Kick-off: packing robot for the rental fleet

A rental firm lends out carton packing cells by the month. It wants a four-axis delta robot with a flat vacuum gripper, hung from the cell's roof. Operators change with every hirer, arms get jogged into their ends, and units come back dusty. The depot has hand tools and a small press, but no measuring machine. Worn parts must be renewable there, and the axes zeroed again. Running an arm into its end may cost a cheap wear part, never a drive.

**Work**
- Packs up to 3 kg, in a working cylinder 900 mm across and 250 mm high.
- 30 packs a minute over 600 mm, with a 50 mm lift.
- Tool turn of 360° each way, at up to 1,200°/s.
- Packs set down within 1 mm and 1°.
- Pack tops from 200 x 160 mm, some with a folded corner.
- If power or air fails, the arms stay up and the pack stays held.

**The cell, as it stands**
- Three level roof pads, each for one M16 bolt, evenly spaced on a 494 mm circle.
- The belt, which is the bottom of the working cylinder, lies 1,352 mm below the pads. Nothing may rise above the pads.
- Fixed parts stay inside a 900 mm circle. The robot weighs no more than 70 kg.
- The cabinet holds controller and servo drives, and supplies 230 V for 2,650 W of motors, 24 V, and air at 6 bar.
- Electrical parts on the robot to IP54.
- Tool flange to ISO 9409-1-31.5-4-M5, as hirers bring their own grippers.

We expect to build 100 a year. This is a middle-priced machine: cost matters, but a robot that stands still costs the renter more. We are a small machine shop. There is no money for moulds or dies, and two fitters build each robot with jigs and hand tools.

**Design reasoning**

## From the belt up to the shoulders

The turning drive stands 193 mm above the base plate, so posts of 220 mm keep it 27 mm below the roof pads. The plate is 25 mm thick, and the shoulder axes lie 90 mm under it. Flange, mount and gripper take 127 mm below the platform. That leaves 1,352 − 335 − 127 = 890 mm from shoulders to platform at the belt, and 640 mm at the top of the cylinder.

Two load cases follow:

- **Duty.** Crossing 600 mm in 0.5 s takes 4 × 0.6 / 0.5² = 9.6 m/s² and peaks at 2.4 m/s. Four 50 mm strokes at 10 m/s² take 0.57 s, which leaves 0.43 s of a 2 s cycle for gripping and release.
- **Structure.** Ball joints and tool carry 5 g. The moving mass, with pack, is estimated at 7 kg.

## Reaching the far rim, and turning the tool there

Shoulders sit at 200 mm radius, wrists at 60 mm. The upper arms measure 340 mm to the balls.

| Choice | Option | Result |
|---|---|---|
| Forearm | 700 mm | Far bottom rim is √(590² + 890²) = 1,068 mm from the shoulder; 340 + 700 falls short |
| | **800 mm** | 72 mm to spare |
| Shoulder reduction | 20:1 | 2.39 × 20 × 0.92 = 44 N m; 58 needed |
| | **30:1** | Just over 65 N m, and 600°/s at 3,000 rpm |
| | 50:1 | More torque than needed; at the same arm speed the rotor brings 2.8 times the energy into an end stop |
| Turning drive | On the platform | Adds 2.4 kg, saves about 1.2 kg of shaft; shoulders then need about 66 N m, and a motor cable must flex |
| | **On the base** | Needs a shaft that changes length |
| That shaft | One piece, sliding up through the base | Must rise 357 mm; the pads are 220 mm up |
| | **Telescope with two universal joints** | Stays below the base |

## Shoulders: torque and end stops

The hardest duty is lifting a pack at the bottom rim, right under one arm, whose rods then carry nearly all of 7 × (9.81 + 10) = 139 N. That is 139 × 0.97 × 0.34 = 46 N m, plus some 12 N m for the arm itself. The 750 W servo gives 65 N m rated and 190 N m peak. The reducer allows 130 N m rated, 230 N m in acceleration and 390 N m in an emergency stop. Its output bearings carry the arm. Straight reducers put the motor ends at 398 mm radius, inside the 450 allowed, so no angle gearboxes are needed.

Each arm has two polyurethane buffers, 65 mm from its axis. A bare arm at full speed brings an estimated 14 J, and its drive pushes on. The buffer gives 10.6 mm: ½ × 0.8 kN/mm × 10.6² = 45 J, at 8.5 kN. With platform and pack behind a falling arm, the blow reaches about 16 kN. Horns on the hub meet the buffers, so the drive's own push never passes through the carbon tube; what platform and pack bring does.

## Forearms that come off by hand

Six carbon tubes, 16 x 12 mm, run between 16 mm balls. They buckle at π² × 100 GPa × 2,199 mm⁴ / 800² = 3.4 kN; work brings about 0.8 kN. Open cups with acetal liners sit on the balls, held by two springs of about 40 N at each end of a pair. A fitter unhooks the springs and lifts the rods off. The rods swing asin(450 / 800) = 34° sideways, and the cups allow about 44°.

The 9 mm stud neck sees 760 × 10.7 / 74.5 = 109 MPa just inside its fillet, before any notch effect, so the studs are hardened 420 steel.

## The telescope

Two pairs of 14 mm rods slide through each other's collars on dry PTFE bushes. The length between joints runs from 616 to 1,076 mm; work uses 646 to 1,003. The 400 W servo and 10:1 reducer give 12 N m. A quarter turn of a 3 kg pack in 0.4 s needs about 0.04 kg m² × 39 rad/s² = 1.6 N m.

The slim rods are the price of low moving mass. The shaft's stiffness is estimated at 250 N m/rad, so 1.6 N m winds it up 0.4° until the tool comes to rest. The controller therefore ramps the acceleration over one swing of the pack on this shaft, 2π × √(0.04 / 250) = 0.08 s. That leaves little swing at the end and makes the turn 0.48 s long, still within the 0.5 s of the crossing.

If all three arms overrun together, the telescope ends first, on rubber. Screws through its rods and in notches of both end shafts lock it against the 2.4 kN that the drives can pull.

## Holding a pack with a folded corner

The suction face is 178 x 140 mm, with 16 foam cells. Fully covered, they hold 6,290 mm² × 0.08 MPa = 500 N; 3 kg at 5 g upward needs 177 N. Each cell breathes through a 1 mm hole, which leaks at most about 9 l/min when open. The ejector is rated for 300 l/min.

Its air valve is normally open and the blow-off valve normally closed, so the pack is held without 24 V. A non-return flap keeps the vacuum when air fails, but only while every cell is covered. The body holds about 0.7 l, so one cell left open by a folded corner drops the pack after 0.7 × 0.8 / 9 = 0.06 minutes, or 4 s. Each cell needs a check valve that shuts when it lies open, in place of the bare hole. Its closing flow has to be worked out: air drawn from a covered cell must leave the valve open, air through an open cell must shut it, and a bleed that frees it again would leak too. Whether the ejector's flow shuts them, and dust leaves them free, has to be tested. The model that follows doesn't have these valves, and the robot can't be released without them, nor before the speed limits in the last table are set.

## Pieces without moulds

At 100 a year, pieces come from plate, bar, tube, sheet, wire or printed powder. Fits that must agree are cut in one set-up.

| Pieces | Material | Process and what it asks |
|---|---|---|
| Base plate | Aluminium 6061 | Milled from ground plate. Steel would add about 26 kg and break the 70 kg limit |
| Posts, ferrules, bearing cover | Aluminium 6061 | Turned; round shapes |
| Brackets, gussets, stop blocks, arm hubs, elbow caps, collars, gripper mount and body | Aluminium 6061 | Milled; edge holes follow in jigs |
| Platform, forks, yokes, rod ends | Aluminium 7075 | Milled, rod ends turned first; the stronger alloy for threads and reversing loads |
| Ball studs | Stainless 420 | Turned, hardened, ground |
| Spindle, crosses, spring pins | Stainless 303 | Turned or milled |
| Telescope rods | Stainless 304 tube | Sawn, ground, chromed |
| Liners, spools, thrust rings | Acetal | Turned; run dry |
| Hose arm and clips | PA12 | Powder printed; curved mouths cost nothing |
| Suction plate, connector box | Aluminium 5052 | Laser cut; box bent and welded |
| Seals, foam strips, cushions | Foam, NBR | Laser cut |
| Springs | Stainless 301 wire | Coiled |

Bought: servos, reducers, carbon tubes, bearings, bushes, buffers, ejector, valves, connectors and screws.

## Lines

No motor moves, so no motor cable crosses a joint. Cables run over the base plate to a sealed connector box with one power and one signal connector. Two 6 mm hoses and one sensor lead follow one arm down. Clamps on base and gripper take the pull of their loops. The wrist loop is 590 mm long and a full turn uses 535 mm.

## Building and servicing

1. Fit posts, turning drive, stop blocks and shoulder drives to the base plate.
2. Bolt on the bonded and pinned upper arms.
3. Hang telescope and platform, spread the rods over their balls, and hook on the springs.
4. Add mount, gripper, connector box and lines.

A 6 mm gauge pin zeroes each shoulder and a 3 mm pin the tool. With the yoke screws out, the telescope parts for new bushes.

## Check against the brief

| Target | Verdict |
|---|---|
| 3 kg; 900 x 250 mm cylinder | Met: 58 of 65 N m by estimate, 72 mm of reach left |
| 30 packs a minute | To be tested; the arithmetic allows it |
| 360° each way, 1,200°/s | To be tested: the drive provides for it, as its motor allows 1,800°/s, but hose life at full turns is not yet known; until then the controller keeps programs within half a turn |
| 1 mm and 1° | To be tested; 3 arcmin of backlash is 0.3 mm at an elbow |
| Pack tops from 200 x 160 mm | Met: 178 x 140 mm face. The ejector stands up to 18 mm past a centred 160 mm pack, about 17 mm above its top, so carton walls must end lower there; if the hirers' cartons, which we have yet to ask about, don't, the ejector must move. Folded corners to be tested |
| Power or air failure | Missed if air fails under a folded corner, as one open cell drops the pack in about 4 s. Otherwise shoulder brakes and valves provide for it; holding time to be tested |
| Pads, belt height, flange | Met: posts on 2 × √(200² + 145²) = 494 mm, belt at 335 + 890 + 127 = 1,352 mm, flange to the standard's pattern. It stands only 1 mm below its cover, so hirers' grippers must centre in its 20 mm recess; whether all can is a question still open with the rental firm |
| 900 mm circle | Met: about 800 mm |
| 70 kg | Not shown yet: 55 to 65 kg by estimate, which may leave only 5 kg; the masses of all pieces have to be added up, and the first robot weighed |
| 2,650 W | Met: 3 × 750 + 400 |
| IP54 | To be tested; ball joints and telescope are open and run dry, so the life of their liners and bushes in dust needs a test as well |
| Arm run into its end | To be tested: a bare arm loads the reducer to an estimated 386 of 390 N m. With platform and pack behind it, buffers need renewal, and the reducer's output bearing sees about 16 kN sideways, for which we have no rating yet; its maker must give one before release, and if it is lower, the arms' speed near their ends must come down |
| All three arms overrunning at full speed | Missed: new universal joints, and perhaps a new turning reducer, as 10 mm of rubber at the telescope's long end stops 3 × 14 J with over 4 kN, the 5 mm at its short end with over 8 kN, and the reducer's bearings are rated for 3 kN along the shaft. In jog the servo drives' own speed limit therefore holds each arm to 40°/s, which leaves less than 0.5 J of the 3 × 14 J, besides the drives' pull of up to 2.4 kN. In programs the controller brakes the arms to a stop 20 mm before the telescope's ends, but if it fails there, nothing else slows them; what speed the joints and this reducer bear has to be tested, and a second limit, independent of the controller, must then hold programs to it near those ends |
| Depot service and zeroing | Zeroing met by the gauge pins. Renewing worn parts is to be tested at the depot, which gets a 14 mm mandrel with its first robot, to size new bushes |
| Middle price | Not costed; bought parts and working hours have to be priced before release |
| No moulds; two fitters, jigs and hand tools | No piece needs a mould or die. Whether screw jigs can press in pins, bearings and liners is to be tried on the first robot |

design.py (build123d, millimetres) builds the pieces and their assembly, and ends with product, the parts list, where each made piece names the folder of its shop programs. Its other words: bodies: what moves as one, the first standing still; joins: how the copies of a body hold; joints: a tree, each at 0 in the pose drawn; stops: copies that meet at the end of a range; loops: pins that close a linkage; couples: gears, screws, belts and cables; springs: their two ends; cables: drawn only; order: each copy with the way it comes from, and how far; show: about six seconds of the product at work; stands: false if it is held, hung or bolted down; mounted: what a wall, door or bench holds; part_of: the larger machine; yearly: how many are made in a year; spec: the ratings, loads, sizes and flows of such a product; drives: what moves each axis; tools: tool points with their payload; unit: two parts of one bought reducer or screw. Part 1 of 4:

FILE: design.py
"""Four-axis delta robot for a carton packing cell: 3 kg, working cylinder 900 x 250, hung from the cell's roof."""
from math import acos, atan2, cos, degrees, hypot, radians, sin, sqrt, tan

from build123d import *


# ---------------------------------------------------------------- skeleton
SHOULDER_RADIUS = 200
ARM_REACH, BALL_DROP = 337, 42  # the elbow balls: along the arm tube, and under its axis
UPPER_ARM = hypot(ARM_REACH, BALL_DROP)
FOREARM, BALL_SPAN, WRIST_RADIUS = 800, 90, 60
ARM_ANGLES = (0, 120, 240)
ARM_UP, ARM_DOWN, TOOL_RANGE = -40, 95, 360
POSE, TOOL_TURN = (-6, 200, -713), 2.5  # the platform's middle, from the middle of the shoulders
MAIN_RATIO, TURN_RATIO = 30, 10

# ---------------------------------------------------------------- fits and standard sizes
LEAD_IN, SLIP, GLUE_GAP = 0.5, 0.03, 0.1
CLEAR = {3: 3.4, 4: 4.5, 5: 5.5, 6: 6.6, 8: 9, 16: 17.5}
PITCH = {3: 0.5, 4: 0.7, 5: 0.8, 6: 1, 8: 1.25, 16: 2, 17: 1}
CAP_HEAD = {3: (5.5, 2.5), 4: (7, 3), 5: (8.5, 4), 6: (10, 5), 8: (13, 6), 16: (24, 14)}  # ISO 4762: head, key
SUNK_HEAD = {3: (6.72, 2), 5: (11.2, 3)}  # ISO 10642
BUTTON_HEAD = {3: (5.7, 2), 4: (7.6, 2.5), 6: (10.5, 4)}  # ISO 7380
DOWEL_D, DOWEL_L = 6, 16
PIN_PRESS, BEARING_PRESS = 0.03, 0.01  # undersize reamers for bought pins; seats k5 and N7
G18_D, G18_PITCH, G14_D, G14_PITCH = 9.728, 0.907, 13.157, 1.337  # ISO 228 G1/8 and G1/4
SLIT_W = 1.5  # of the clamps in forks and yokes

# ---------------------------------------------------------------- base; sizes of one sector, x outward, y along its shoulder axis
PLATE_Z, PLATE_T, PLATE_CORNER = 90, 25, 12
PLATE_SECTOR = [(225, -40), (205, -20), (205, 38), (285, 38), (285, 165), (235, 215)]  # set back where the arm rises
POST_AT, POST_D, POST_WAIST, POST_H, POST_COLLAR = (200, 145), 64, 50, 220, 20
POST_SPIGOT, POST_SPIGOT_H, POST_THREAD, POST_TAP = 32, 4, 16, 32
BRACKET_R, BRACKET_T, BRACKET_TAP, REDUCER_TAP = 75, 20, 20, 14
BRACKET_SCREWS, BRACKET_DOWELS = (-50, 0, 50), (-25, 25)
GUSSET_X, GUSSET_T, GUSSET_L, GUSSET_TOE, GUSSET_SCREWS, GUSSET_TAP = 68, 12, 90, 22, (30, 70), 14
# An arm at full speed brings 14 J, and its drive pushes on. A buffer stops both in 11 mm, 30% of its height and 9.5 degrees; metal would meet at 15.
BUFFER_D, BUFFER_H, BUFFER_EDGE, BUFFER_THREAD, BUFFER_STUD, BUFFER_LEVER = 40, 35, 4, 8, 16, 65
BLOCK_L, BLOCK_W, BLOCK_H = 2 * (BUFFER_LEVER - BUFFER_H), 48, PLATE_Z - BUFFER_H  # the stop block, which carries both buffers of an arm
BLOCK_SCREWS, BLOCK_BORE, BLOCK_SUNK, BLOCK_TAP = (44, 32), 11, 12, 14
ZERO_AT, ZERO_PIN, ZERO_L = (11, -64), 6, 16  # a gauge pin through the bracket into the hub sets the arm's tube level, to zero its encoder
SADDLE_AT, SADDLE_GAP, SADDLE_H = (152, 182), 20, 17
AIR_SIDE = -30  # valves and hose clamp stand square to this edge of the plate, and their places count that way
VALVE_AT, VALVE_PITCH, VALVE_L, VALVE_W, VALVE_H, VALVE_SCREWS = (120, 20), 24, 70, 22, 28, (-24, 4)
DECK_CLAMP_AT, LEAD_CLIP_AT, LEAD_CLIP_W, LEAD_CLIP_REACH = (200, 22), (135, 60), 9, 8

# ---------------------------------------------------------------- drives; z from the output face toward the motor
OUTPUT_Y, OUTPUT_D, OUTPUT_PCD = 31, 63, 50  # ISO 9409-1-50-7-M6
REDUCER_PILOT, REDUCER_FLANGE, REDUCER_PCD, REDUCER_BODY = 90, 118, 109, 95  # size 090 flange reducer
REDUCER_SEAT, REDUCER_FLANGE_T, REDUCER_L, ADAPTER_L = 30, 8, 122, 34
BRACKET_Y = OUTPUT_Y + REDUCER_SEAT - BRACKET_T / 2
TURN_PILOT, TURN_PCD, TURN_L, TURN_SHAFT_L, TURN_SHOULDER = 40, 52, 85, 35, 5  # size 060 shaft reducer
TURN_SINK, TURN_PILOT_H, TURN_BORE = 5, 4, 30  # its seat in the base plate
MAIN_SERVO = dict(frame=80, pilot=70, pcd=90, screw=6, shaft=19, out=35, stator=(68, 42, 60), front=(20, 47, 14), rear=(15, 35, 11), case=135, cap=30, clamp=(5, 16))
TURN_SERVO = dict(frame=60, pilot=50, pcd=70, screw=5, shaft=14, out=30, stator=(50, 30, 42), front=(15, 35, 11), rear=(12, 28, 8), case=85, cap=28, clamp=(4, 12))
SERVO_FLANGE, SOCKET_H, SOCKET_BACK = 8, 10, 15
KEY_PLUG_L, KEY_PLUG_RIM, KEY_PLUG_PRESS = 6, 1.5, 0.3
POWER_PLUG, ENCODER_PLUG, SENSOR_PLUG = (17, 22, 42), (12, 16, 38), (8, 12, 28)  # M17, M12 and M8 round plugs: thread, body, length

# ---------------------------------------------------------------- upper arm; x along the tube, y along the shoulder axis
ARM_TUBE_D, ARM_TUBE_WALL, ARM_TUBE_L, ARM_LAP = 60, 2, 246, 45
SLEEVE_D, SLEEVE_BORE, SLEEVE_HOLLOW = 66, ARM_TUBE_D + 2 * GLUE_GAP, 55
HUB_R, HUB_W, HUB_BLOCK, HUB_SEAT, HUB_FLOOR, HUB_POCKET, HUB_HOLLOW_X, HUB_BLEND = 38, 68, 70, 72, 12, 64, 46, 11
HORN_R, HORN_ANGLE, HORN_TIP, HORN_ROOT = 82, 40, 10, 36  # the hub's two horns meet their buffers square, with the tube 50 degrees up or plumb
ARM_PIN_D, ARM_PIN_L, ARM_PIN_IN = 4, 6, 22  # a pin at each end of the tube sets the line of the balls parallel to the shoulder
CAP_L, CAP_END_WALL, CAP_EDGE, CAP_CHAMFER = 77, 4, 3, 1
CAP_END = HUB_SEAT + ARM_TUBE_L - ARM_LAP + CAP_L - ARM_REACH
LUG_W, LUG_R, LUG_BLEND = 50, 9.5, 10

# ---------------------------------------------------------------- ball joints and forearms
BALL_D, STUD_NECK, STUD_COLLAR, STUD_FLATS, STUD_COLLAR_H, STUD_THREAD, STUD_L = 16, 9, 15, 13, 5, 8, 14
STUD_REACH, STUD_TAP, STUD_RELIEF = (BALL_SPAN - LUG_W) / 2, 17, 2
BALL_CROWN = 75  # degrees of latitude at which the ball is faced flat
STUD_THROAT_R, STUD_ROOT_R = 2, 5  # the neck's fillets, at ball and collar; 760 N across the ball gives 135 MPa there
ROD_D, ROD_BORE, ROD_OFFSET = 16, 12, 4  # the rod's axis lies outside the ball's middle
HEAD_R, HEAD_IN, HEAD_OUT, HEAD_HOLE, HEAD_STEP = 12, 5.5, 7, 11, 16
NECK_D, NECK_END, BARREL_D, BARREL_START, BARREL_END, FERRULE_L = 13, 22, 18, 30, 56, 12
NECK_BLEND = 12  # the head runs into the neck without a corner, as the rod's force reverses with every move
SPIGOT_L, SPIGOT_BORE, SPIGOT_BORE_L = 40, 7, 42
LINER_D, LINER_T, LINER_HOLE, LINER_PRESS, LINER_PLAY = 19, 9, 8, 0.04, 0.07  # pressing the liner in closes its seat, and leaves the ball 0.03 of play
SPRING_AT, SPRING_PIN_D, SPRING_PIN_L, SPRING_PIN_HOLE = 46, 4, 44, 4.05
SPOOL_D, SPOOL_HUB, SPOOL_ROOT, SPOOL_LIP, SPOOL_IN, SPOOL_STEP, SPOOL_PLAY = 10, 7, 6.4, 8, 7, 2.5, 0.15
CLIP_GROOVE, CLIP_D, CLIP_T, CLIP_SLOT = 3.2, 7, 0.6, 0.65  # DIN 6799
SPOOL_Y = BARREL_D / 2 + SPOOL_PLAY + SPOOL_IN
CLIP_Y = SPOOL_Y + 1.5 * SPOOL_STEP + SPOOL_PLAY
SPRING_D, SPRING_WIRE, SPRING_COILS, SPRING_FREE = 12, 1.6, 33, 77  # about 40 N as fitted: enough to keep the cups on, while a pair bows its rods by little more than 1 mm

# ---------------------------------------------------------------- platform and spindle; z from the plane of the balls
PLATFORM_T, WEB_W, WEB_BLEND, WEB_HOLE, WEB_HOLE_R, BAR_W, BAR_CORNER = 16, 24, 6, 12, 40, 20, 2
HOUSING_D, SHOULDER_BORE = 58, 35
BEARING_BORE, BEARING_D, BEARING_W, BEARING_TOP = 17, 40, 12, 1  # two 7203 B back to back, whose lines of contact cross the axis 36 apart
BEARING_BOTTOM = BEARING_TOP - 2 * BEARING_W
SPINDLE_COLLAR, SPINDLE_FILLET, SPINDLE_RELIEF, RELIEF_D, NUT_D, NUT_H = 22, 0.4, 2, 15.4, 28, 5  # lock nut KM3
COVER_T, COVER_H, COVER_SPIGOT, COVER_BORE, COVER_PCD, COVER_TAP = 2, 9.5, 2.5, 41, 49.5, 11.5
COVER_GAP = 1  # between cover and platform, so that the screws press the spigot on the outer rings whatever their widths
COVER_LIP_D, COVER_LIP_T = 68, 2  # keeps wound hoses on the cover
COVER_Z = BEARING_BOTTOM - COVER_SPIGOT
HOUSING_Z = COVER_Z + COVER_GAP
FLANGE_Z, FLANGE_D, FLANGE_T, FLANGE_PCD, FLANGE_RECESS, FLANGE_RECESS_H, FLANGE_PIN = -36, 40, 8, 31.5, 20, 4, 5  # ISO 9409-1-31.5-4-M5
TOOL_ZERO_Z, TOOL_ZERO_PIN, TOOL_ZERO_L = -31, 3, 6  # a gauge pin through the cover into the flange zeroes axis 4
SHAFT_D, SHAFT_TAP, KEY_W, KEY_L, KEY_SUNK, KEYWAY_TO = 14, 13, 5, 12, 3, 9.3  # DIN 6885

# ---------------------------------------------------------------- universal joints and telescope; z from the joint's middle
FORK_GAP, FORK_W, FORK_DEPTH, EAR_R = 26, 44, 22, 8
FORK_HUB_W, FORK_HUB_L, FORK_GAP_Z, SHAFT_END_GAP, SPACER_D = 36, 15, 1, 1, 19
FORK_L = FORK_DEPTH + FORK_HUB_L
# A clamp's screws: where their heads bear, and how deep clearance and thread go from there. Each also locks its shaft lengthwise, against the 2.4 kN that the three arms can pull.
FORK_CLAMP = dict(seats=[(11, 8, -FORK_DEPTH - FORK_HUB_L / 2)], d=6, length=25, bore=11, free=16.5, tap=27)  # it lies 2 deep in a notch of the shaft
NOTCH_Y, NOTCH_BACK, NOTCH_D = FORK_CLAMP["seats"][0][1], FORK_HUB_L / 2 - SHAFT_END_GAP, 6.4
NEEDLE_D, NEEDLE_DEPTH, SEAL_CORD, SEAL_GAP = 10, 7.8, 1.5, 1.2  # closed needle cups BK0609, 7.4 deep at the least, an O-ring at each mouth
KEEPER_AT, KEEPER_FLANGE, KEEPER_FLANGE_T, KEEPER_L = 8.6, 9.4, 0.8, 6  # the flange of an M4 screw laps each cup
THRUST_D, THRUST_T, THRUST_RECESS, THRUST_PLAY = 13, 2, 10.2, 0.03  # a ring between the cross and each ear
CROSS_W, CROSS_T, CROSS_CORNER = FORK_GAP - 2 * (THRUST_T + THRUST_PLAY), 14, 4
CROSS_PIN_D, CROSS_PIN_AT, CROSS_PIN_SEAT = DOWEL_D, 4, 0.2  # a pin, a dowel of 6 x 16, enters its cup by 7, and never meets the floor
CROSS_HOLE_L = CROSS_W / 2 - CROSS_PIN_AT - CROSS_PIN_SEAT  # a pin's chamfer stops on the cone at the hole's end
NEEDLE_SEAT, NEEDLE_FREE, CROSS_HOLE = NEEDLE_D - 0.02, NEEDLE_D + 0.04, CROSS_PIN_D - PIN_PRESS  # seat R6; a drawn cup is oversize until it is pressed
YOKE_D, YOKE_T, YOKE_LAP, YOKE_PHASE = 50, 19, 15, 45
SLIDE_D, SLIDE_L, SLIDE_R = 14, 540, 14
SLIDE_TUBE, SLIDE_WALL = 14.29, 2.6  # the rods are ground from drawn tube of 9/16 inch
YOKE_CLAMP = dict(seats=[(s * SLIDE_R, 12, -FORK_DEPTH - YOKE_T + YOKE_LAP / 2) for s in (1, -1)], d=5, length=30, bore=9.5, free=12, tap=34.5)  # one through each rod
SLIDE_PLAY = 0.04  # the rods are ground so far under size; their black chrome gives 0.01 back, which leaves 0.12 degrees at the tool
SLIDE_HOLE, SLIDE_CROSS_HOLE = 4.2, 5.3  # for the collar's screw and the yoke's
COLLAR_FLATS, COLLAR_CORNER, COLLAR_H, COLLAR_LAP, ROD_SCREW_Z, BUSH_SCREW_Z = 51, 14, 27, 23, 6, 22
BUSH_D, BUSH_L, BUSH_PRESS = 16, 20, 0.04  # wrapped bush ISO 3547, sized to 14 by a mandrel once it is pressed in
CUSHION_T, CUSHION_HOLE = 5, 14.6
SLIDE_START = FORK_DEPTH + YOKE_T - YOKE_LAP
COLLAR_AT = SLIDE_START + SLIDE_L - COLLAR_LAP
SPINDLE_STEP = PLATFORM_T / 2 + FORK_GAP_Z
LOWER_JOINT_Z, UPPER_JOINT_Z = SPINDLE_STEP + FORK_L, PLATE_Z - FORK_GAP_Z - FORK_L
SPINDLE_TOP = LOWER_JOINT_Z - FORK_DEPTH - SHAFT_END_GAP
KEY_BACK = 7  # the key's middle, from the shaft's end
SHAFT_SPACER_L = PLATE_T - TURN_SINK - TURN_SHOULDER + FORK_GAP_Z

# ---------------------------------------------------------------- gripper; z from the top of its body
MOUNT_W, MOUNT_L, MOUNT_H, MOUNT_WALL, MOUNT_FOOT_W, MOUNT_RADIUS, MOUNT_PILOT_H, MOUNT_ACCESS = 60, 44, 34, 6, 114, 3, 3, 10
MOUNT_SCREWS, MOUNT_TAP, MOUNT_TOP, MOUNT_DOWEL_IN, MOUNT_CORNER = (96, 28), 12, 8, 5, 5
HOSE_RAY, HOSE_REACH, HOSE_Z = -30, 77, 42  # the hose clamp stands over the vacuum switch and points straight out, so the loop winds alike either way
HOSE_ARM_T, HOSE_FOOT_W, HOSE_FOOT_H, HOSE_RIB_T, HOSE_RIB_L, HOSE_ARM_SCREW_Y, HOSE_ARM_SCREW_Z = 5, 28, 22, 4, 16, 9, 18
BODY_W, BODY_L, BODY_H, BODY_CORNER, BODY_WALL, BODY_ROOF, BODY_BOSS, BODY_BLEND = 178, 140, 38, 5, 4, 5, 14, 6.5
RIM_IN, RIM_X, RIM_TAP, STOP_D, STOP_H, PAD_KEY_HOLE = 5.5, 24, 8, 6, 1, 4
GASKET_T, SIEVE_T, FOAM_T = 1.5, 3, 15  # the gasket is squeezed by a third, to STOP_H
PAD_PITCH, PAD_GAP = 34, 6
INNER_PAD_W, OUTER_PAD_W = PAD_PITCH - PAD_GAP, BODY_W / 2 - PAD_PITCH - PAD_GAP / 2
INNER_PAD_X, OUTER_PAD_X = PAD_PITCH / 2, (BODY_W - OUTER_PAD_W) / 2
CELL_ROWS, CELL_W, CELL_LIP, SUCTION_HOLE = (-48, -16, 16, 48), 16, 6, 1  # small holes, so that open cells don't spoil the vacuum
EJECTOR_L, EJECTOR_T, EJECTOR_H, EJECTOR_Z, EJECTOR_SCREW_Z, VACUUM_Z, VACUUM_PORT, EJECTOR_TAP = 136, 24, 30, -7, -17, -11, 10, 8
END_CAP_L, END_CAP_SCREWS, INLET_D, INLET_L = 10, (14, 20), 12, 12
EXHAUST_L, EXHAUST_H, EXHAUST_BORE, SILENCER_D, SILENCER_L, SILENCER_THREAD = 54, 18, 10, 16, 78, 8
FITTING_AT, FITTING_D, FITTING_H, FITTING_THREAD, FITTING_Z, FITTING_ARM = (42, 45), 13, 22, 5, 12, 20
SWITCH_AT, SWITCH_W, SWITCH_L, SWITCH_H = (74, -42), 30, 30, 28
DISPLAY, DISPLAY_Z, DISPLAY_SUNK, SWITCH_KEY_D, SWITCH_KEY_PITCH, SWITCH_KEY_Z = (22, 10), 19.5, 0.8, 4, 8, 9.5

# ---------------------------------------------------------------- connector box; z from the top of the base plate
BOX_AT, BOX_W, BOX_L, BOX_H, SHEET_T, BEND_R = (20, 156), 170, 100, 76, 2, 2
BOX_SEAL_W, BOX_SEAL_T, BOX_SEAL_SQUEEZE = 10, 4, 1.2
FLOOR_SEAL, FLOOR_SEAL_R, FLOOR_SEAL_W, FLOOR_SEAL_T, FLOOR_GROOVE_W, FLOOR_GROOVE_H = (162, 84), 8, 5, 3, 6, 2  # round every opening of the tray's floor
HOOD_L, HOOD_FOOT, HOOD_GAP, HOOD_SCREWS, BOX_SCREWS, BOX_TAP = 110, 14, 6, (202, 50), (116, 68), 10
POWER_GLANDS, POWER_GLAND_Z, POWER_GLAND_D, SIGNAL_GLAND_D = (-64, -32, 32, 64), 26, 20, 12
SIGNAL_GLANDS, SIGNAL_GLAND_Z, LEAD_SOCKET_X = (-65, -39, 13, 65), 58, 39
LEAD_GLANDS = ((-13, SIGNAL_GLAND_Z), (0, POWER_GLAND_Z))  # one for each valve's lead
INLET_X, INLET_Z, INLET_THREAD, BUTTON_D = 45, 46, 32, 16
BOARD_W, BOARD_L, BOARD_T, BOARD_SCREWS, STANDOFF_H, STANDOFF_D = 100, 46, 1.6, (92, 38), 8, 4.2
BOARD_PLUGS = {"J1": (-25, 14, 6, 3), "J2": (-6, 6, 2, 2.5), "J3": (22, -15, 2, 3.96), "J4": (-32, -15, 2, 3.96), "J5": (-6, -15, 2, 3.96)}  # x, y, poles, pitch
PLATE_EARTH_AT, TRAY_EARTH_AT, HOOD_EARTH_AT = (-69, 8), (-69, -30), (-60, -6)  # each point is masked bare
EARTH_WINDOW, EARTH_WINDOW_AT, EARTH_STUD_D, EARTH_STUD_L, LUG_T = (14, 30), (-69, 14), 4, 8, 0.8
EARTH_BAR_X, EARTH_BAR, EARTH_BAR_SCREWS, EARTH_WAYS, EARTH_PITCH = 74, (8, 82, 10), (-35, 35), 8, 8
POWER_CABLE, SIGNAL_CABLE, HOSE_D, LEAD_D, WIRE_D, CORE_D = 11, 6, 6, 4, 1.6, 3  # the power cable is a screened 4G1.5 + 2 x 0.5
TIE_W, TIE_T, BUNDLE_D, ROD_TIES, ARM_TIES = 5, 1.2, 2 * HOSE_D, (260, 440, 620), (140, 215)
# The jaws of the hose clamps, on the base and on the gripper; x runs along the hoses
JAW_L, JAW_W, JAW_H, JAW_CORNER, JAW_SCREW_Y, INSERT_D, INSERT_L = 26, 40, 7, 3, 14.5, 5, 6
JAW_WAYS, JAW_THROAT, JAW_SQUEEZE = ((1, HOSE_D), (-6, HOSE_D), (7, LEAD_D)), 10, 0.4  # ejector, blow-off and switch
MOUTH_W, MOUTH_H, MOUTH_R = 19, 8, 15  # a hose that lies on the bell mouth is bent to three diameters

UP, DOWN = (Align.CENTER, Align.CENTER, Align.MIN), (Align.CENTER, Align.CENTER, Align.MAX)
CUT = Mode.SUBTRACT


# ================================================================ patterns and features
def polar(radius, angle):
    return radius * cos(radians(angle)), radius * sin(radians(angle))


def circle_of(pcd, count, first=0):
    return [polar(pcd / 2, first + 360 * k / count) for k in range(count)]


def corners(size, middle=(0, 0)):
    return [(middle[0] + i * size[0] / 2, middle[1] + j * size[1] / 2) for i in (-1, 1) for j in (-1, 1)]


def swung(points, angle):
    return [polar(hypot(x, y), degrees(atan2(y, x)) + angle) for x, y in points]


def thrice(points):
    """Points of one sector, in all three."""
    return [p for a in ARM_ANGLES for p in swung(points, a)]


def level(points, z):
    return [(x, y, z) for x, y in points]


def facing(point, way):
    return Plane(point, z_dir=way).location


def turned(points):
    """A half section (radius, z), turned about Z."""
    with BuildPart() as solid:
        with BuildSketch(Plane.XZ):
            with BuildLine():
                Polyline(*points, close=True)
            make_face()
        revolve(axis=Axis.Z)
    return solid.part


def ring(bore, outside, z0, z1, edge=0):
    """A disc or ring about Z, its outer edges chamfered."""
    r = outside / 2
    rim = [(r - edge, z0), (r, z0 + edge), (r, z1 - edge), (r - edge, z1)] if edge else [(r, z0), (r, z1)]
    return turned([(bore / 2, z0), *rim, (bore / 2, z1)])


def holes(points, way, d, depth, lead=0, point=False):
    """Holes that enter at the points and run along way; lead chamfers the mouth, point leaves a 140 degree drill point."""
    mouth = [(d / 2 + lead, 0), (d / 2, lead)] if lead else [(d / 2, 0)]
    tool = turned([(0, 0), *mouth, (d / 2, depth), (0, depth + point * d / 2 * tan(radians(20)))])
    return [facing(p, way) * tool for p in points]


def tapped(points, way, d, depth):
    """Blind tapped holes: the thread at its major diameter, the core hole three pitches deeper."""
    core = (d - PITCH[d]) / 2
    end = depth + 3 * PITCH[d]
    tool = turned([(0, 0), (d / 2, 0), (d / 2, depth), (core, depth), (core, end), (0, end + core * tan(radians(20)))])
    return [facing(p, way) * tool for p in points]


def pinch_holes(clamp, way):
    """For the screws across a slit: counterbore and clearance on the side that way points to, thread on the other."""
    seats, d = clamp["seats"], clamp["d"]
    return holes(seats, way, clamp["bore"], 25) + holes(seats, -Vector(way), CLEAR[d], clamp["free"]) + tapped(seats, -Vector(way), d, clamp["tap"])


def thread(male, d, start, way, length, pitch=None):
    return {"male": male, "d": d, "pitch": pitch or PITCH[d], "from": list(start), "to": list(Vector(start) + Vector(way) * length)}


PX, NX, PY, NY, PZ, NZ = (1, 0, 0), (-1, 0, 0), (0, 1, 0), (0, -1, 0), (0, 0, 1), (0, 0, -1)

PLATE_BRACKET_SCREWS = thrice([(SHOULDER_RADIUS + x, BRACKET_Y) for x in BRACKET_SCREWS])
PLATE_DOWELS = thrice([(SHOULDER_RADIUS + x, BRACKET_Y) for x in BRACKET_DOWELS])
PLATE_GUSSET_SCREWS = thrice([(SHOULDER_RADIUS + s * GUSSET_X, BRACKET_Y + BRACKET_T / 2 + y) for s in (-1, 1) for y in GUSSET_SCREWS])
PLATE_POSTS, PLATE_SADDLES = thrice([POST_AT]), thrice([SADDLE_AT])
BLOCK_X, BLOCK_DOWELS = SHOULDER_RADIUS - BUFFER_LEVER, [(0, s * BLOCK_SCREWS[1] / 2) for s in (1, -1)]
PLATE_BLOCK_SCREWS, PLATE_BLOCK_DOWELS = thrice(corners(BLOCK_SCREWS, (BLOCK_X, 0))), thrice([(BLOCK_X, y) for x, y in BLOCK_DOWELS])
BUFFER_SEATS = [((BLOCK_L / 2, 0, BUFFER_LEVER - PLATE_Z), NX), ((0, 0, -BLOCK_H), PZ)]  # for the arm's rise, and for its fall
PLATE_TURN_SCREWS = circle_of(TURN_PCD, 4, 45)
PLATE_HOOD_SCREWS, PLATE_BOX_SCREWS = corners(HOOD_SCREWS, BOX_AT), corners(BOX_SCREWS, BOX_AT)
VALVES = [(VALVE_AT[0], VALVE_AT[1] + s * VALVE_PITCH / 2) for s in (1, -1)]
JAW_SCREWS = [(0, s * JAW_SCREW_Y) for s in (1, -1)]
PLATE_VALVE_SCREWS = swung([(x + dx, y) for x, y in VALVES for dx in VALVE_SCREWS], AIR_SIDE)
PLATE_CLAMP_SCREWS = swung([(DECK_CLAMP_AT[0], DECK_CLAMP_AT[1] + y) for x, y in JAW_SCREWS] + [LEAD_CLIP_AT], AIR_SIDE)
PLATE_EARTH = (BOX_AT[0] + PLATE_EARTH_AT[0], BOX_AT[1] + PLATE_EARTH_AT[1])
BAR_SCREWS = [(EARTH_BAR_X, y) for y in EARTH_BAR_SCREWS]
PLATE_BAR_SCREWS = [(BOX_AT[0] + x, BOX_AT[1] + y) for x, y in BAR_SCREWS]
PLATE_M4 = [PLATE_EARTH] + PLATE_BAR_SCREWS + PLATE_HOOD_SCREWS + PLATE_BOX_SCREWS + PLATE_VALVE_SCREWS + PLATE_CLAMP_SCREWS + PLATE_SADDLES
REDUCER_SCREWS = circle_of(REDUCER_PCD, 8, 22.5)
BRACKET_GUSSET_SCREWS = [(s * GUSSET_X, PLATE_Z - y) for s in (-1, 1) for y in GUSSET_SCREWS]
BRACKET_ZERO = (-ZERO_AT[0], ZERO_AT[1])
OUTPUT_DOWEL, *OUTPUT_SCREWS = circle_of(OUTPUT_PCD, 8)
COVER_SCREWS, FLANGE_SCREWS, FLANGE_DOWEL = circle_of(COVER_PCD, 3, 60), circle_of(FLANGE_PCD, 4, 45), (FLANGE_PCD / 2, 0)
YOKE_SOCKETS = circle_of(2 * SLIDE_R, 2, -YOKE_PHASE)
RIM_SCREWS = corners((BODY_W - 2 * RIM_IN, BODY_L - 2 * RIM_IN)) + corners((2 * RIM_X, BODY_L - 2 * RIM_IN)) + [(s * (BODY_W / 2 - RIM_IN), 0) for s in (-1, 1)]
SUCTION_HOLES = [(s * x, y) for x in (INNER_PAD_X, OUTER_PAD_X) for s in (1, -1) for y in CELL_ROWS]
INNER_PAD_KEYS, OUTER_PAD_KEYS = [(x - INNER_PAD_X, y) for x, y in RIM_SCREWS if x == RIM_X], [(x - OUTER_PAD_X, y) for x, y in RIM_SCREWS if x > RIM_X]
BODY_PORTS = [(FITTING_AT[0], FITTING_AT[1]), (-FITTING_AT[0], FITTING_AT[1]), SWITCH_AT]  # blow-off, relief valve, vacuum switch


# ================================================================ base
def floor_band(width):
    """A band on the line of the seal under the connector box."""
    with BuildSketch() as band:
        RectangleRounded(FLOOR_SEAL[0] + width, FLOOR_SEAL[1] + width, FLOOR_SEAL_R + width / 2)
        RectangleRounded(FLOOR_SEAL[0] - width, FLOOR_SEAL[1] - width, FLOOR_SEAL_R - width / 2, mode=CUT)
    return band.sketch


def make_base_plate():
    with BuildPart() as plate:
        with BuildSketch() as outline:
            Polygon(*thrice(PLATE_SECTOR), align=None)
            fillet(outline.vertices(), PLATE_CORNER)
        extrude(amount=PLATE_T)
        for points, d in ((PLATE_BRACKET_SCREWS, CLEAR[8]), (PLATE_GUSSET_SCREWS, CLEAR[6]), (PLATE_POSTS, CLEAR[POST_THREAD]), (PLATE_DOWELS, DOWEL_D)):
            add(holes(level(points, PLATE_T), NZ, d, PLATE_T), mode=CUT)
        add(holes([(0, 0, PLATE_T)], NZ, TURN_SERVO["frame"], TURN_SINK, LEAD_IN) + holes([(0, 0, PLATE_T)], NZ, TURN_BORE, PLATE_T), mode=CUT)
        add(holes([(0, 0, PLATE_T - TURN_SINK)], NZ, TURN_PILOT, TURN_PILOT_H, LEAD_IN), mode=CUT)
        add(holes(level(PLATE_TURN_SCREWS, 0), PZ, CLEAR[5], PLATE_T, (SUNK_HEAD[5][0] - CLEAR[5]) / 2), mode=CUT)
        add(holes(level(PLATE_POSTS, PLATE_T), NZ, POST_SPIGOT, POST_SPIGOT_H + 1, LEAD_IN), mode=CUT)
        extrude(Pos(*BOX_AT, PLATE_T) * floor_band(FLOOR_GROOVE_W), amount=FLOOR_GROOVE_H, dir=NZ, mode=CUT)
        add(tapped(level(PLATE_M4, PLATE_T), NZ, 4, BOX_TAP) + tapped(level(PLATE_BLOCK_SCREWS, 0), PZ, 6, BLOCK_TAP), mode=CUT)
        add(holes(level(PLATE_BLOCK_DOWELS, 0), PZ, DOWEL_D, DOWEL_L / 2 + 2, point=True), mode=CUT)
    return plate.part


def post_profile():
    spigot, r, waist = POST_SPIGOT / 2 - GLUE_GAP, POST_D / 2, POST_WAIST / 2
    taper = 2 * (r - waist)
    return [(spigot - LEAD_IN, -POST_SPIGOT_H), (spigot, LEAD_IN - POST_SPIGOT_H), (spigot, 0), (r - 1, 0), (r, 1), (r, POST_COLLAR), (waist, POST_COLLAR + taper),
            (waist, POST_H - POST_COLLAR - taper), (r, POST_H - POST_COLLAR), (r, POST_H - 1), (r - 1, POST_H)]


def make_roof_post():
    """Hangs the base from the cell's roof beams by an M16 bolt."""
    with BuildPart() as post:
        add(turned([(0, -POST_SPIGOT_H), *post_profile(), (0, POST_H)]))
        add(tapped([(0, 0, -POST_SPIGOT_H)], PZ, POST_THREAD, POST_TAP) + tapped([(0, 0, POST_H)], NZ, POST_THREAD, POST_TAP), mode=CUT)
    return post.part


def make_drive_bracket():
    """z = 0 is the seat of the reducer's flange, y points up to the base plate."""
    with BuildPart() as bracket:
        with BuildSketch():
            Circle(BRACKET_R)
            Rectangle(2 * BRACKET_R, PLATE_Z, align=(Align.CENTER, Align.MIN))
        extrude(amount=-BRACKET_T)
        add(holes([(0, 0, 0)], NZ, REDUCER_PILOT, BRACKET_T, LEAD_IN), mode=CUT)
        add(tapped(level(REDUCER_SCREWS, 0), NZ, 5, REDUCER_TAP) + holes(level(BRACKET_GUSSET_SCREWS, 0), NZ, CLEAR[6], BRACKET_T), mode=CUT)
        add(holes([(*BRACKET_ZERO, 0)], NZ, ZERO_PIN, BRACKET_T), mode=CUT)
        add(tapped([(x, PLATE_Z, -BRACKET_T / 2) for x in BRACKET_SCREWS], NY, 8, BRACKET_TAP), mode=CUT)
        add(holes([(x, PLATE_Z, -BRACKET_T / 2) for x in BRACKET_DOWELS], NY, DOWEL_D - PIN_PRESS, DOWEL_L / 2 + 2, point=True), mode=CUT)
    return bracket.part


def make_gusset():
    """x runs along the base plate, y down the bracket."""
    with BuildPart() as gusset:
        with BuildSketch():
            Polygon((0, 0), (GUSSET_L, 0), (GUSSET_L, GUSSET_TOE), (GUSSET_TOE, GUSSET_L), (0, GUSSET_L), align=None)
        extrude(amount=GUSSET_T / 2, both=True)
        add(tapped([(s, 0, 0) for s in GUSSET_SCREWS], PY, 6, GUSSET_TAP) + tapped([(0, s, 0) for s in GUSSET_SCREWS], PX, 6, GUSSET_TAP), mode=CUT)
    return gusset.part


def make_stop_block():
    """Hangs under the base plate at z = 0, behind the hub. The hub's horns meet its two buffers two to three degrees past the ends of the arm's range."""
    with BuildPart() as block:
        with BuildSketch():
            Rectangle(BLOCK_L, BLOCK_W)
        extrude(amount=-BLOCK_H)
        screws = level(corners(BLOCK_SCREWS), -BLOCK_H)
        add(holes(screws, PZ, CLEAR[6], BLOCK_H) + holes(screws, PZ, BLOCK_BORE, BLOCK_SUNK), mode=CUT)
        add(holes(level(BLOCK_DOWELS, 0), NZ, DOWEL_D - PIN_PRESS, DOWEL_L / 2, point=True), mode=CUT)
        for seat, way in BUFFER_SEATS:
            add(tapped([seat], way, BUFFER_THREAD, BUFFER_STUD + 2), mode=CUT)
    return block.part


def make_buffer():
    with BuildPart() as buffer:
        Cylinder(BUFFER_D / 2, BUFFER_H, align=DOWN)
        fillet(buffer.edges().sort_by(Axis.Z)[0], BUFFER_EDGE)
        Cylinder(BUFFER_THREAD / 2, BUFFER_STUD, align=UP)
    return buffer.part


# ================================================================ bought drives, to catalogue sizes
def servo_stations(s):
    """Where the stator and the rear bearing begin, behind the motor's face."""
    stator = s["front"][2] + 6
    return stator, stator + s["stator"][2] + 6


def servo_outline(s):
    with BuildSketch() as outline:
        Rectangle(s["frame"], s["frame"])
        with Locations(*corners((s["frame"], s["frame"]))):
            notch = s["frame"] - sqrt(2) * s["pcd"] / 2 + CAP_HEAD[s["screw"]][0] + 3
            RectangleRounded(notch, notch, s["screw"], mode=CUT)
    return outline.sketch


def servo_case(s):
    stator, rear = servo_stations(s)
    with BuildPart() as case:
        with BuildSketch():
            RectangleRounded(s["frame"], s["frame"], 5)
        extrude(amount=SERVO_FLANGE)
        extrude(servo_outline(s), amount=s["case"])
        add(ring(0, s["pilot"] - SLIP, -3, 1, LEAD_IN))
        add(holes([(0, s["frame"] / 2 + SOCKET_H, s["case"] - SOCKET_BACK)], NY, POWER_PLUG[0], SOCKET_H + 1))
        add(ring(0, s["front"][0] + 1, -3, s["case"]), mode=CUT)
        add(ring(0, s["front"][1], 0, stator), mode=CUT)
        add(ring(0, s["stator"][0], stator - 4, rear - 2), mode=CUT)
        add(ring(0, s["rear"][1], rear - 2, rear + s["rear"][2]), mode=CUT)
        if s is MAIN_SERVO:  # room for the brake
            add(ring(0, s["stator"][0] - 4, rear + s["rear"][2] + 2, s["case"] - 3), mode=CUT)
        add(holes(level(circle_of(s["pcd"], 4, 45), 0), PZ, CLEAR[s["screw"]], SERVO_FLANGE), mode=CUT)
    return case.part


def servo_cap(s):
    with BuildPart() as cap:
        extrude(Pos(0, 0, s["case"]) * servo_outline(s), amount=s["cap"])
        chamfer(cap.faces().sort_by(Axis.Z)[-1].edges(), 1.5)
        add(holes([(0, s["frame"] / 2 + SOCKET_H, s["case"] + s["cap"] / 2)], NY, ENCODER_PLUG[0], SOCKET_H + 1))
        add(ring(0, s["stator"][0] - 4, s["case"], s["case"] + s["cap"] - 3), mode=CUT)
    return cap.part


def servo_stator(s):
    start = servo_stations(s)[0]
    return ring(s["stator"][1], s["stator"][0], start, start + s["stator"][2], 1)


def servo_rotor(s):
    """Shaft, magnets and the encoder's disc; on the main motors also the brake's disc."""
    stator, rear = servo_stations(s)
    with BuildPart() as rotor:
        add(ring(0, s["shaft"], -s["out"], 0, LEAD_IN))
        add(ring(0, s["front"][0] - SLIP, -1, stator))
        add(ring(0, s["front"][0] + 4, s["front"][2] + GLUE_GAP, rear - GLUE_GAP))
        add(ring(0, s["stator"][1] - 1, stator + 2, stator + s["stator"][2] - 2))
        add(ring(0, s["rear"][0] - SLIP, rear - 1, s["case"] + 8))
        add(ring(0, 30, s["case"] + 7, s["case"] + 8))
        if s is MAIN_SERVO:
            add(ring(0, 50, s["case"] - 11, s["case"] - 8))
    return rotor.part


def servo_bearing(s, which):
    bore, outside, width = s[which]
    start = 0 if which == "front" else servo_stations(s)[1]
    return ring(bore, outside, start, start + width, LEAD_IN)


def make_servo_brake():
    """Coil and pressure plates, either side of the disc."""
    s = MAIN_SERVO
    with BuildPart() as brake:
        add(ring(s["rear"][0] + 5, s["stator"][0] - 4, servo_stations(s)[1] + s["rear"][2] + 4, s["case"] - 3))
        add(ring(0, 52, s["case"] - 11.2, s["case"] - 7.8), mode=CUT)
    return brake.part


def make_encoder():
    """Body and read head; z = 0 on the motor's rear shield."""
    with BuildPart() as encoder:
        add(ring(0, 38, 0, 18, 1))
        add([ring(0, 17, 0, 6), ring(0, 32, 6, 9)], mode=CUT)
    return encoder.part


def clamp_seat(s, length):
    """Where the head of the screw bears that shuts a reducer's collar on the motor's shaft."""
    return 0.75 * s["shaft"], -s["clamp"][0], length - 13


def key_hole(s):
    return CAP_HEAD[s["clamp"][0]][0] + 1


def key_hole_mouth(s, length):
    x, _, z = clamp_seat(s, length)
    return facing((x, -s["frame"] / 2, z), NY)


def key_plug(s):
    """Shuts the hole for the clamp screw's key against dust and splashes, once the motor is clamped."""
    with BuildPart() as stopper:
        add([ring(0, key_hole(s) + KEY_PLUG_PRESS, -KEY_PLUG_L, 1, LEAD_IN), ring(0, key_hole(s) + 2 * KEY_PLUG_RIM, 0, KEY_PLUG_RIM)])
    return stopper.part


def adapter(s, length):
    """A reducer's square end that takes the motor."""
    with BuildPart() as block:
        with BuildSketch(Plane.XY.offset(length)):
            RectangleRounded(s["frame"], s["frame"], 5)
        extrude(amount=-ADAPTER_L)
        add(holes([(0, 0, length)], NZ, s["pilot"], 4, LEAD_IN) + holes([(0, 0, length)], NZ, 2 * s["shaft"] + 6, ADAPTER_L), mode=CUT)
        add(tapped(level(circle_of(s["pcd"], 4, 45), length), NZ, s["screw"], 15), mode=CUT)
        add(holes([clamp_seat(s, length)], NY, key_hole(s), s["frame"] / 2), mode=CUT)  # for the key of the clamp screw
    return block.part


def reducer_input(s, length):
    """Sun pinion with the slit collar that clamps the motor's shaft."""
    with BuildPart() as pinion:
        add(ring(0, s["shaft"] + 8, length - s["out"] - 5, length - 6))
        add(ring(0, 2 * s["shaft"], length - 20, length - 6, LEAD_IN))
        add(ring(0, 10, length - s["out"] - 18, length - s["out"]))
        add(holes([(0, 0, length - 6)], NZ, s["shaft"], s["out"] - 5, LEAD_IN), mode=CUT)
        with Locations((s["shaft"], 0, length - 6)):
            Box(2 * s["shaft"], 1, 14, align=DOWN, mode=CUT)
        seat, d = [clamp_seat(s, length)], s["clamp"][0]
        add(holes(seat, NY, CAP_HEAD[d][0] + 0.5, s["shaft"]) + holes(seat, PY, CLEAR[d], d) + holes(seat, PY, d, 2 * s["shaft"]), mode=CUT)
    return pinion.part


def make_reducer_housing():
    with BuildPart() as housing:
        add(ring(0, REDUCER_PILOT - SLIP, 7, REDUCER_SEAT + 1, LEAD_IN))
        add(ring(0, REDUCER_FLANGE, REDUCER_SEAT, REDUCER_SEAT + REDUCER_FLANGE_T, LEAD_IN))
        add(ring(0, REDUCER_BODY, REDUCER_SEAT + 1, REDUCER_L - ADAPTER_L))
        add([ring(0, 82, 7, 34), ring(0, 76, 34, REDUCER_L - ADAPTER_L - 4), ring(0, MAIN_SERVO["shaft"] + 8.1, 34, REDUCER_L)], mode=CUT)
        add(adapter(MAIN_SERVO, REDUCER_L))
        add(holes(level(REDUCER_SCREWS, REDUCER_SEAT), PZ, CLEAR[5], REDUCER_FLANGE_T), mode=CUT)
    return housing.part


def make_reducer_output():
    """Output flange and planet carrier."""
    with BuildPart() as output:
        add(ring(0, OUTPUT_D - SLIP, 0, 36, LEAD_IN))
        add(ring(0, 75, 34 + GLUE_GAP, REDUCER_L - MAIN_SERVO["out"] - 6))
        add([ring(0, 31.5, 0, 6), ring(0, 11, REDUCER_L - MAIN_SERVO["out"] - 19, REDUCER_L)], mode=CUT)
        add(tapped(level(OUTPUT_SCREWS, 0), PZ, 6, 11) + holes(level([OUTPUT_DOWEL], 0), PZ, DOWEL_D, DOWEL_L / 2), mode=CUT)
    return output.part


def make_output_bearing():
    return ring(OUTPUT_D, 82, 14, 34, LEAD_IN)


def make_output_seal():
    return turned([(OUTPUT_D / 2, 8), (41, 8), (41, 14), (39, 14), (39, 10), (34, 10), (34, 13), (OUTPUT_D / 2, 13)])


def make_turn_reducer_housing():
    with BuildPart() as housing:
        add([ring(0, TURN_SERVO["frame"] - 1, 0, TURN_L - ADAPTER_L, LEAD_IN), ring(0, TURN_PILOT - SLIP, -3, 1, LEAD_IN)])
        add([ring(0, 17.05, -3, 20), ring(0, 48, 20, TURN_L - ADAPTER_L - 1), ring(0, TURN_SERVO["shaft"] + 8.1, 20, TURN_L)], mode=CUT)
        add(adapter(TURN_SERVO, TURN_L))
        add(tapped(level(PLATE_TURN_SCREWS, 0), PZ, 5, 12), mode=CUT)
    return housing.part


def keyseat(z):
    with BuildPart() as seat:
        with BuildSketch(Plane((SHAFT_D / 2 - KEY_SUNK, 0, z), x_dir=PZ, z_dir=PX)):
            SlotOverall(KEY_L, KEY_W)
        extrude(amount=KEY_W)
    return seat.part


def notch(y, z):
    """Across a shaft, beside its keyseat, for the screw of the fork."""
    return holes([(SHAFT_D / 2, y, z)], NX, NOTCH_D, SHAFT_D)[0]


def make_turn_reducer_output():
    with BuildPart() as output:
        add([ring(0, SHAFT_D - 0.02, -TURN_SHAFT_L, 0, LEAD_IN), ring(0, 17, -TURN_SHOULDER, 21), ring(0, 47, 20 + GLUE_GAP, TURN_L - TURN_SERVO["out"] - 6)])
        add([ring(0, 11, TURN_L - TURN_SERVO["out"] - 19, TURN_L), keyseat(KEY_BACK - TURN_SHAFT_L)], mode=CUT)
        add([notch(-NOTCH_Y, NOTCH_BACK - TURN_SHAFT_L), *tapped([(0, 0, -TURN_SHAFT_L)], PZ, 5, SHAFT_TAP)], mode=CUT)
    return output.part


def plug(size, cable):
    """A keyed round plug, screwed onto its socket at z = 0."""
    d, body, length = size
    return turned([(d / 2, 0), (body / 2 - 1, 0), (body / 2, 1), (body / 2, 13), (body / 2 - 1.5, 14), (body / 2 - 1.5, length - 10), (cable / 2 + 1.5, length),
                   (cable / 2 + GLUE_GAP, length), (cable / 2 + GLUE_GAP, length - 12), (0, length - 12), (0, SOCKET_H - 2), (d / 2, SOCKET_H - 2)])


# ================================================================ upper arm
def make_arm_hub():
    """Piloted on the reducer's output flange, which lies toward +y. The backs of its two horns are radial, and take the buffers' blow before it reaches sleeve and tube."""
    with BuildPart() as hub:
        with BuildSketch(Plane.XZ) as outline:
            Circle(HUB_R)
            Polygon((0, 0), (0, -HORN_R), (HORN_TIP, -HORN_R), (HORN_ROOT, -HUB_W / 2), (HUB_BLOCK, -HUB_W / 2), (HUB_BLOCK, sqrt(HORN_R ** 2 - HUB_BLOCK ** 2)), polar(HORN_R, HORN_ANGLE), align=None)
            fillet([v for v in outline.vertices() if HUB_R - 1 < hypot(v.X, v.Y) < HUB_BLOCK], HUB_BLEND)
        extrude(amount=HUB_W / 2, both=True)
        with BuildSketch(Plane.YZ.offset(HUB_BLOCK)):
            Circle(SLEEVE_D / 2)
        extrude(amount=HUB_SEAT + ARM_LAP - HUB_BLOCK)
        mouth = [(HUB_SEAT + ARM_LAP, 0, 0)]
        add(holes(mouth, NX, SLEEVE_BORE, ARM_LAP, LEAD_IN) + holes(mouth, NX, SLEEVE_HOLLOW, HUB_SEAT + ARM_LAP - HUB_HOLLOW_X), mode=CUT)
        add(holes([(0, HUB_W / 2, 0)], NY, OUTPUT_D, HUB_W / 2 - OUTPUT_Y, LEAD_IN), mode=CUT)
        add(holes([(0, -HUB_W / 2, 0)], PY, HUB_POCKET, HUB_W / 2 + OUTPUT_Y - HUB_FLOOR, LEAD_IN), mode=CUT)
        add(holes([(-x, OUTPUT_Y, z) for x, z in OUTPUT_SCREWS], NY, CLEAR[6], HUB_FLOOR), mode=CUT)
        add(holes([(-OUTPUT_DOWEL[0], OUTPUT_Y, 0)], NY, DOWEL_D - PIN_PRESS, HUB_FLOOR), mode=CUT)
        add(holes([(ZERO_AT[0], HUB_W / 2, ZERO_AT[1])], NY, ZERO_PIN, ZERO_L) + holes([(HUB_SEAT + ARM_PIN_IN, 0, 0)], NY, ARM_PIN_D - PIN_PRESS, HUB_W / 2), mode=CUT)
    return hub.part


def make_arm_tube():
    with BuildPart() as tube:
        add(ring(ARM_TUBE_D - 2 * ARM_TUBE_WALL, ARM_TUBE_D, 0, ARM_TUBE_L))
        add(holes([(0, 0, ARM_PIN_IN), (0, 0, ARM_TUBE_L - ARM_PIN_IN)], PX, ARM_PIN_D, ARM_TUBE_D), mode=CUT)
    return tube.part


CAP_PIN_Z = CAP_END - CAP_L + ARM_LAP - ARM_PIN_IN

def make_elbow_cap():
    """z runs along the tube from the line of the balls, which hangs toward -y."""
    with BuildPart() as cap:
        with Locations((0, 0, CAP_END)):
            Cylinder(SLEEVE_D / 2, CAP_L, align=DOWN)
        fillet(cap.faces().sort_by(Axis.Z)[-1].edges(), CAP_EDGE)
        chamfer(cap.faces().sort_by(Axis.Z)[0].edges(), CAP_CHAMFER)
        with BuildSketch() as lug:
            Circle(SLEEVE_D / 2)
            Rectangle(LUG_W, BALL_DROP, align=(Align.CENTER, Align.MAX))
            fillet([v for v in lug.vertices() if -SLEEVE_D / 2 < v.Y < -1], LUG_BLEND)
        extrude(amount=LUG_R, both=True)
        with BuildSketch(Plane.YZ):  # the lug ends round, about the balls
            with Locations((-BALL_DROP, 0)):
                Circle(LUG_R)
        extrude(amount=LUG_W / 2, both=True)
        mouth = [(0, 0, CAP_END - CAP_L)]
        add(holes(mouth, PZ, SLEEVE_BORE, ARM_LAP, LEAD_IN) + holes(mouth, PZ, SLEEVE_HOLLOW, CAP_L - CAP_END_WALL), mode=CUT)
        for s in (1, -1):
            add(tapped([(s * LUG_W / 2, -BALL_DROP, 0)], (-s, 0, 0), STUD_THREAD, STUD_TAP), mode=CUT)
        add(holes([(0, 0, CAP_PIN_Z)], NX, ARM_PIN_D - PIN_PRESS, SLEEVE_D), mode=CUT)
    return cap.part


# ================================================================ ball joints and forearms
def make_ball_stud():
    """The ball's middle is the origin, the stem points to -z."""
    r, neck, collar = BALL_D / 2, STUD_NECK / 2, STUD_COLLAR / 2
    crown, blend = polar(r, BALL_CROWN), polar(r, -45)
    top, stem, tip = STUD_COLLAR_H - STUD_REACH, STUD_THREAD / 2, -STUD_REACH - STUD_L
    with BuildPart() as stud:
        with BuildSketch(Plane.XZ) as section:
            with BuildLine():
                ThreePointArc(crown, (r, 0), blend)
                Polyline(blend, (neck, blend[1] - blend[0] + neck), (neck, top + collar - neck), (collar, top), (collar, -STUD_REACH), (stem, -STUD_REACH))
                ThreePointArc((stem, -STUD_REACH), (stem - STUD_RELIEF / 2, -STUD_REACH - STUD_RELIEF / 2), (stem, -STUD_REACH - STUD_RELIEF))
                Polyline((stem, -STUD_REACH - STUD_RELIEF), (stem, tip + 1), (stem - 1, tip), (0, tip), (0, crown[1]), crown)
            make_face()
            for end, radius in ((-1, STUD_THROAT_R), (0, STUD_ROOT_R)):
                fillet(section.vertices().filter_by(lambda v: abs(v.X - neck) < 0.01).sort_by(Axis.Y)[end], radius)
        revolve(axis=Axis.Z)
        with BuildSketch(Plane.XY.offset(-STUD_REACH)):  # spanner flats
            Rectangle(2 * STUD_COLLAR, 2 * STUD_COLLAR)
            Rectangle(STUD_FLATS, 2 * STUD_COLLAR, mode=CUT)
        extrude(amount=STUD_COLLAR_H + 2, mode=CUT)
    return stud.part


def rod_end_profile():
    """From where the round head ends to the tip of the spigot; the neck's blend lies between the first two points."""
    angle, spigot, tip = degrees(acos((NECK_D / 2 + NECK_BLEND) / (HEAD_R + NECK_BLEND))), (ROD_BORE - GLUE_GAP) / 2, BARREL_END + SPIGOT_L
    return [polar(HEAD_R, angle), (NECK_D / 2, polar(HEAD_R + NECK_BLEND, angle)[1]), (NECK_D / 2, NECK_END), (BARREL_D / 2, BARREL_START), (BARREL_D / 2, BARREL_END - LEAD_IN),
            (BARREL_D / 2 - LEAD_IN, BARREL_END), (spigot, BARREL_END), (spigot, tip - LEAD_IN), (spigot - LEAD_IN, tip)]


def make_rod_end():
    """z runs from the head's middle toward the tube; the cup opens toward +x."""
    side, tip = rod_end_profile(), BARREL_END + SPIGOT_L
    with BuildPart() as end:
        with BuildSketch(Plane.XZ):
            with BuildLine():
                ThreePointArc((0, -HEAD_R), (HEAD_R, 0), side[0])
                TangentArc(side[1], side[0], tangent=(0, -1))
                Polyline(*side[1:], (0, tip), (0, -HEAD_R))
            make_face()
        revolve(axis=Axis.Z)
        with Locations((HEAD_IN, 0, HEAD_STEP)):
            Box(HEAD_R, 3 * HEAD_R, 3 * HEAD_R, align=(Align.MIN, Align.CENTER, Align.MAX), mode=CUT)
        with Locations((-HEAD_OUT, 0, HEAD_STEP)):
            Box(HEAD_R, 3 * HEAD_R, 3 * HEAD_R, align=(Align.MAX, Align.CENTER, Align.MAX), mode=CUT)
        add(holes([(HEAD_IN, 0, 0)], NX, LINER_D, LINER_T, 0.3) + holes([(HEAD_IN, 0, 0)], NX, HEAD_HOLE, HEAD_IN + HEAD_OUT), mode=CUT)
        add(holes([(ROD_OFFSET, BARREL_D / 2, SPRING_AT)], NY, SPRING_PIN_HOLE, BARREL_D), mode=CUT)  # in line with the ball, so the springs keep their length
        add(holes([(0, 0, tip)], NZ, SPIGOT_BORE, SPIGOT_BORE_L, point=True), mode=CUT)
    return end.part


def make_liner():
    """The ball's middle is the origin. The seat covers half of it and runs on straight, so the rod's force bears on a wall, clear of the lip. The ball keeps it on its shoulder."""
    mouth = HEAD_IN - ROD_OFFSET
    with BuildPart() as liner:
        add(ring(LINER_HOLE, LINER_D + LINER_PRESS, mouth - LINER_T, mouth, 0.3))
        Sphere((BALL_D + LINER_PLAY) / 2, arc_size2=0, align=(Align.CENTER, Align.CENTER, Align.MAX), mode=CUT)
        Cylinder((BALL_D + LINER_PLAY) / 2, mouth, align=UP, mode=CUT)
    return liner.part


def make_rod_tube():
    return ring(ROD_BORE, ROD_D, BARREL_END, FOREARM - BARREL_END)


def make_ferrule():
    """Bonded over the tube's mouth, so that the spigot can't split it."""
    return ring(ROD_D + GLUE_GAP, BARREL_D, 0, FERRULE_L, 0.3)


def make_spring_pin():
    with BuildPart() as pin:
        add(ring(0, SPRING_PIN_D, -SPRING_PIN_L / 2, SPRING_PIN_L / 2, 0.3))
        add([ring(CLIP_GROOVE, SPRING_PIN_D + 1, s * CLIP_Y, s * (CLIP_Y + CLIP_SLOT)) for s in (1, -1)], mode=CUT)
    return pin.part


def make_spool():
    """Turns on its pin with the spring's eye, which passes over the lip at +z and lies in the groove at z = 0."""
    side = SPOOL_STEP / 2
    with BuildPart() as spool:
        add([ring(0, SPOOL_HUB, -SPOOL_IN, -side), ring(0, SPOOL_D, -3 * side, -side), ring(0, SPOOL_ROOT, -side, side), ring(0, SPOOL_LIP, side, 3 * side)])
        add(ring(0, SPRING_PIN_D + GLUE_GAP, -SPOOL_IN, 3 * side), mode=CUT)
    return spool.part


def make_e_clip():
    """Open toward +x."""
    with BuildPart() as clip:
        add(ring(CLIP_GROOVE, CLIP_D, 0, CLIP_T))
        Box(CLIP_D, 0.85 * CLIP_GROOVE, CLIP_D, align=(Align.MIN, Align.CENTER, Align.CENTER), mode=CUT)
    return clip.part


EYE_R, SPRING_L = (SPRING_D - SPRING_WIRE) / 2, BALL_SPAN + SPOOL_ROOT + 2 * SPRING_WIRE


def make_spring():
    start, wire = SPRING_D + SPRING_WIRE / 2, SPRING_WIRE / 2
    step = (SPRING_L - 2 * start) / SPRING_COILS
    with BuildPart() as spring:
        coils = [(SPRING_D / 2 - wire * (k % 2 == 0), start + k * step / 2) for k in range(2 * SPRING_COILS + 1)]
        add(turned([(EYE_R - wire, start), *coils, (EYE_R - wire, SPRING_L - start)]))
        for z, s in ((SPRING_D / 2, 1), (SPRING_L - SPRING_D / 2, -1)):
            with Locations(Location((0, 0, z), (90, 0, 0))):
                Torus(EYE_R, wire)
            with Locations((0, 0, z + s * (EYE_R + 1.5 * wire))):
                Box(2 * EYE_R, 0.9 * SPRING_WIRE, 1.5 * SPRING_WIRE)
    return spring.part


# ================================================================ platform and spindle
STUD_SEATS = [(Vector(WRIST_RADIUS, s * LUG_W / 2, 0).rotate(Axis.Z, a), Vector(0, -s, 0).rotate(Axis.Z, a)) for a in ARM_ANGLES for s in (1, -1)]


def make_platform():
    with BuildPart() as platform:
        with BuildSketch() as star:
            Circle(HOUSING_D / 2)
            with PolarLocations(WRIST_RADIUS / 2, 3):
                Rectangle(WRIST_RADIUS, WEB_W)
            with PolarLocations(WRIST_RADIUS, 3):
                RectangleRounded(BAR_W, LUG_W, BAR_CORNER)
            inner = (HOUSING_D / 2, hypot(WRIST_RADIUS - BAR_W / 2, WEB_W / 2))
            fillet([v for v in star.vertices() if any(abs(hypot(v.X, v.Y) - r) < 0.01 for r in inner)], WEB_BLEND)
            with PolarLocations(WEB_HOLE_R, 3):
                Circle(WEB_HOLE / 2, mode=CUT)
        extrude(amount=PLATFORM_T / 2, both=True)
        with BuildSketch():
            Circle(HOUSING_D / 2)
        extrude(amount=HOUSING_Z)
        add(holes([(0, 0, PLATFORM_T / 2)], NZ, SHOULDER_BORE, PLATFORM_T, LEAD_IN), mode=CUT)
        add(holes([(0, 0, HOUSING_Z)], PZ, BEARING_D - BEARING_PRESS, BEARING_TOP - HOUSING_Z, LEAD_IN), mode=CUT)
        add(tapped(level(COVER_SCREWS, HOUSING_Z), PZ, 3, COVER_TAP), mode=CUT)
        for seat, way in STUD_SEATS:
            add(tapped([seat], way, STUD_THREAD, STUD_TAP), mode=CUT)
    return platform.part
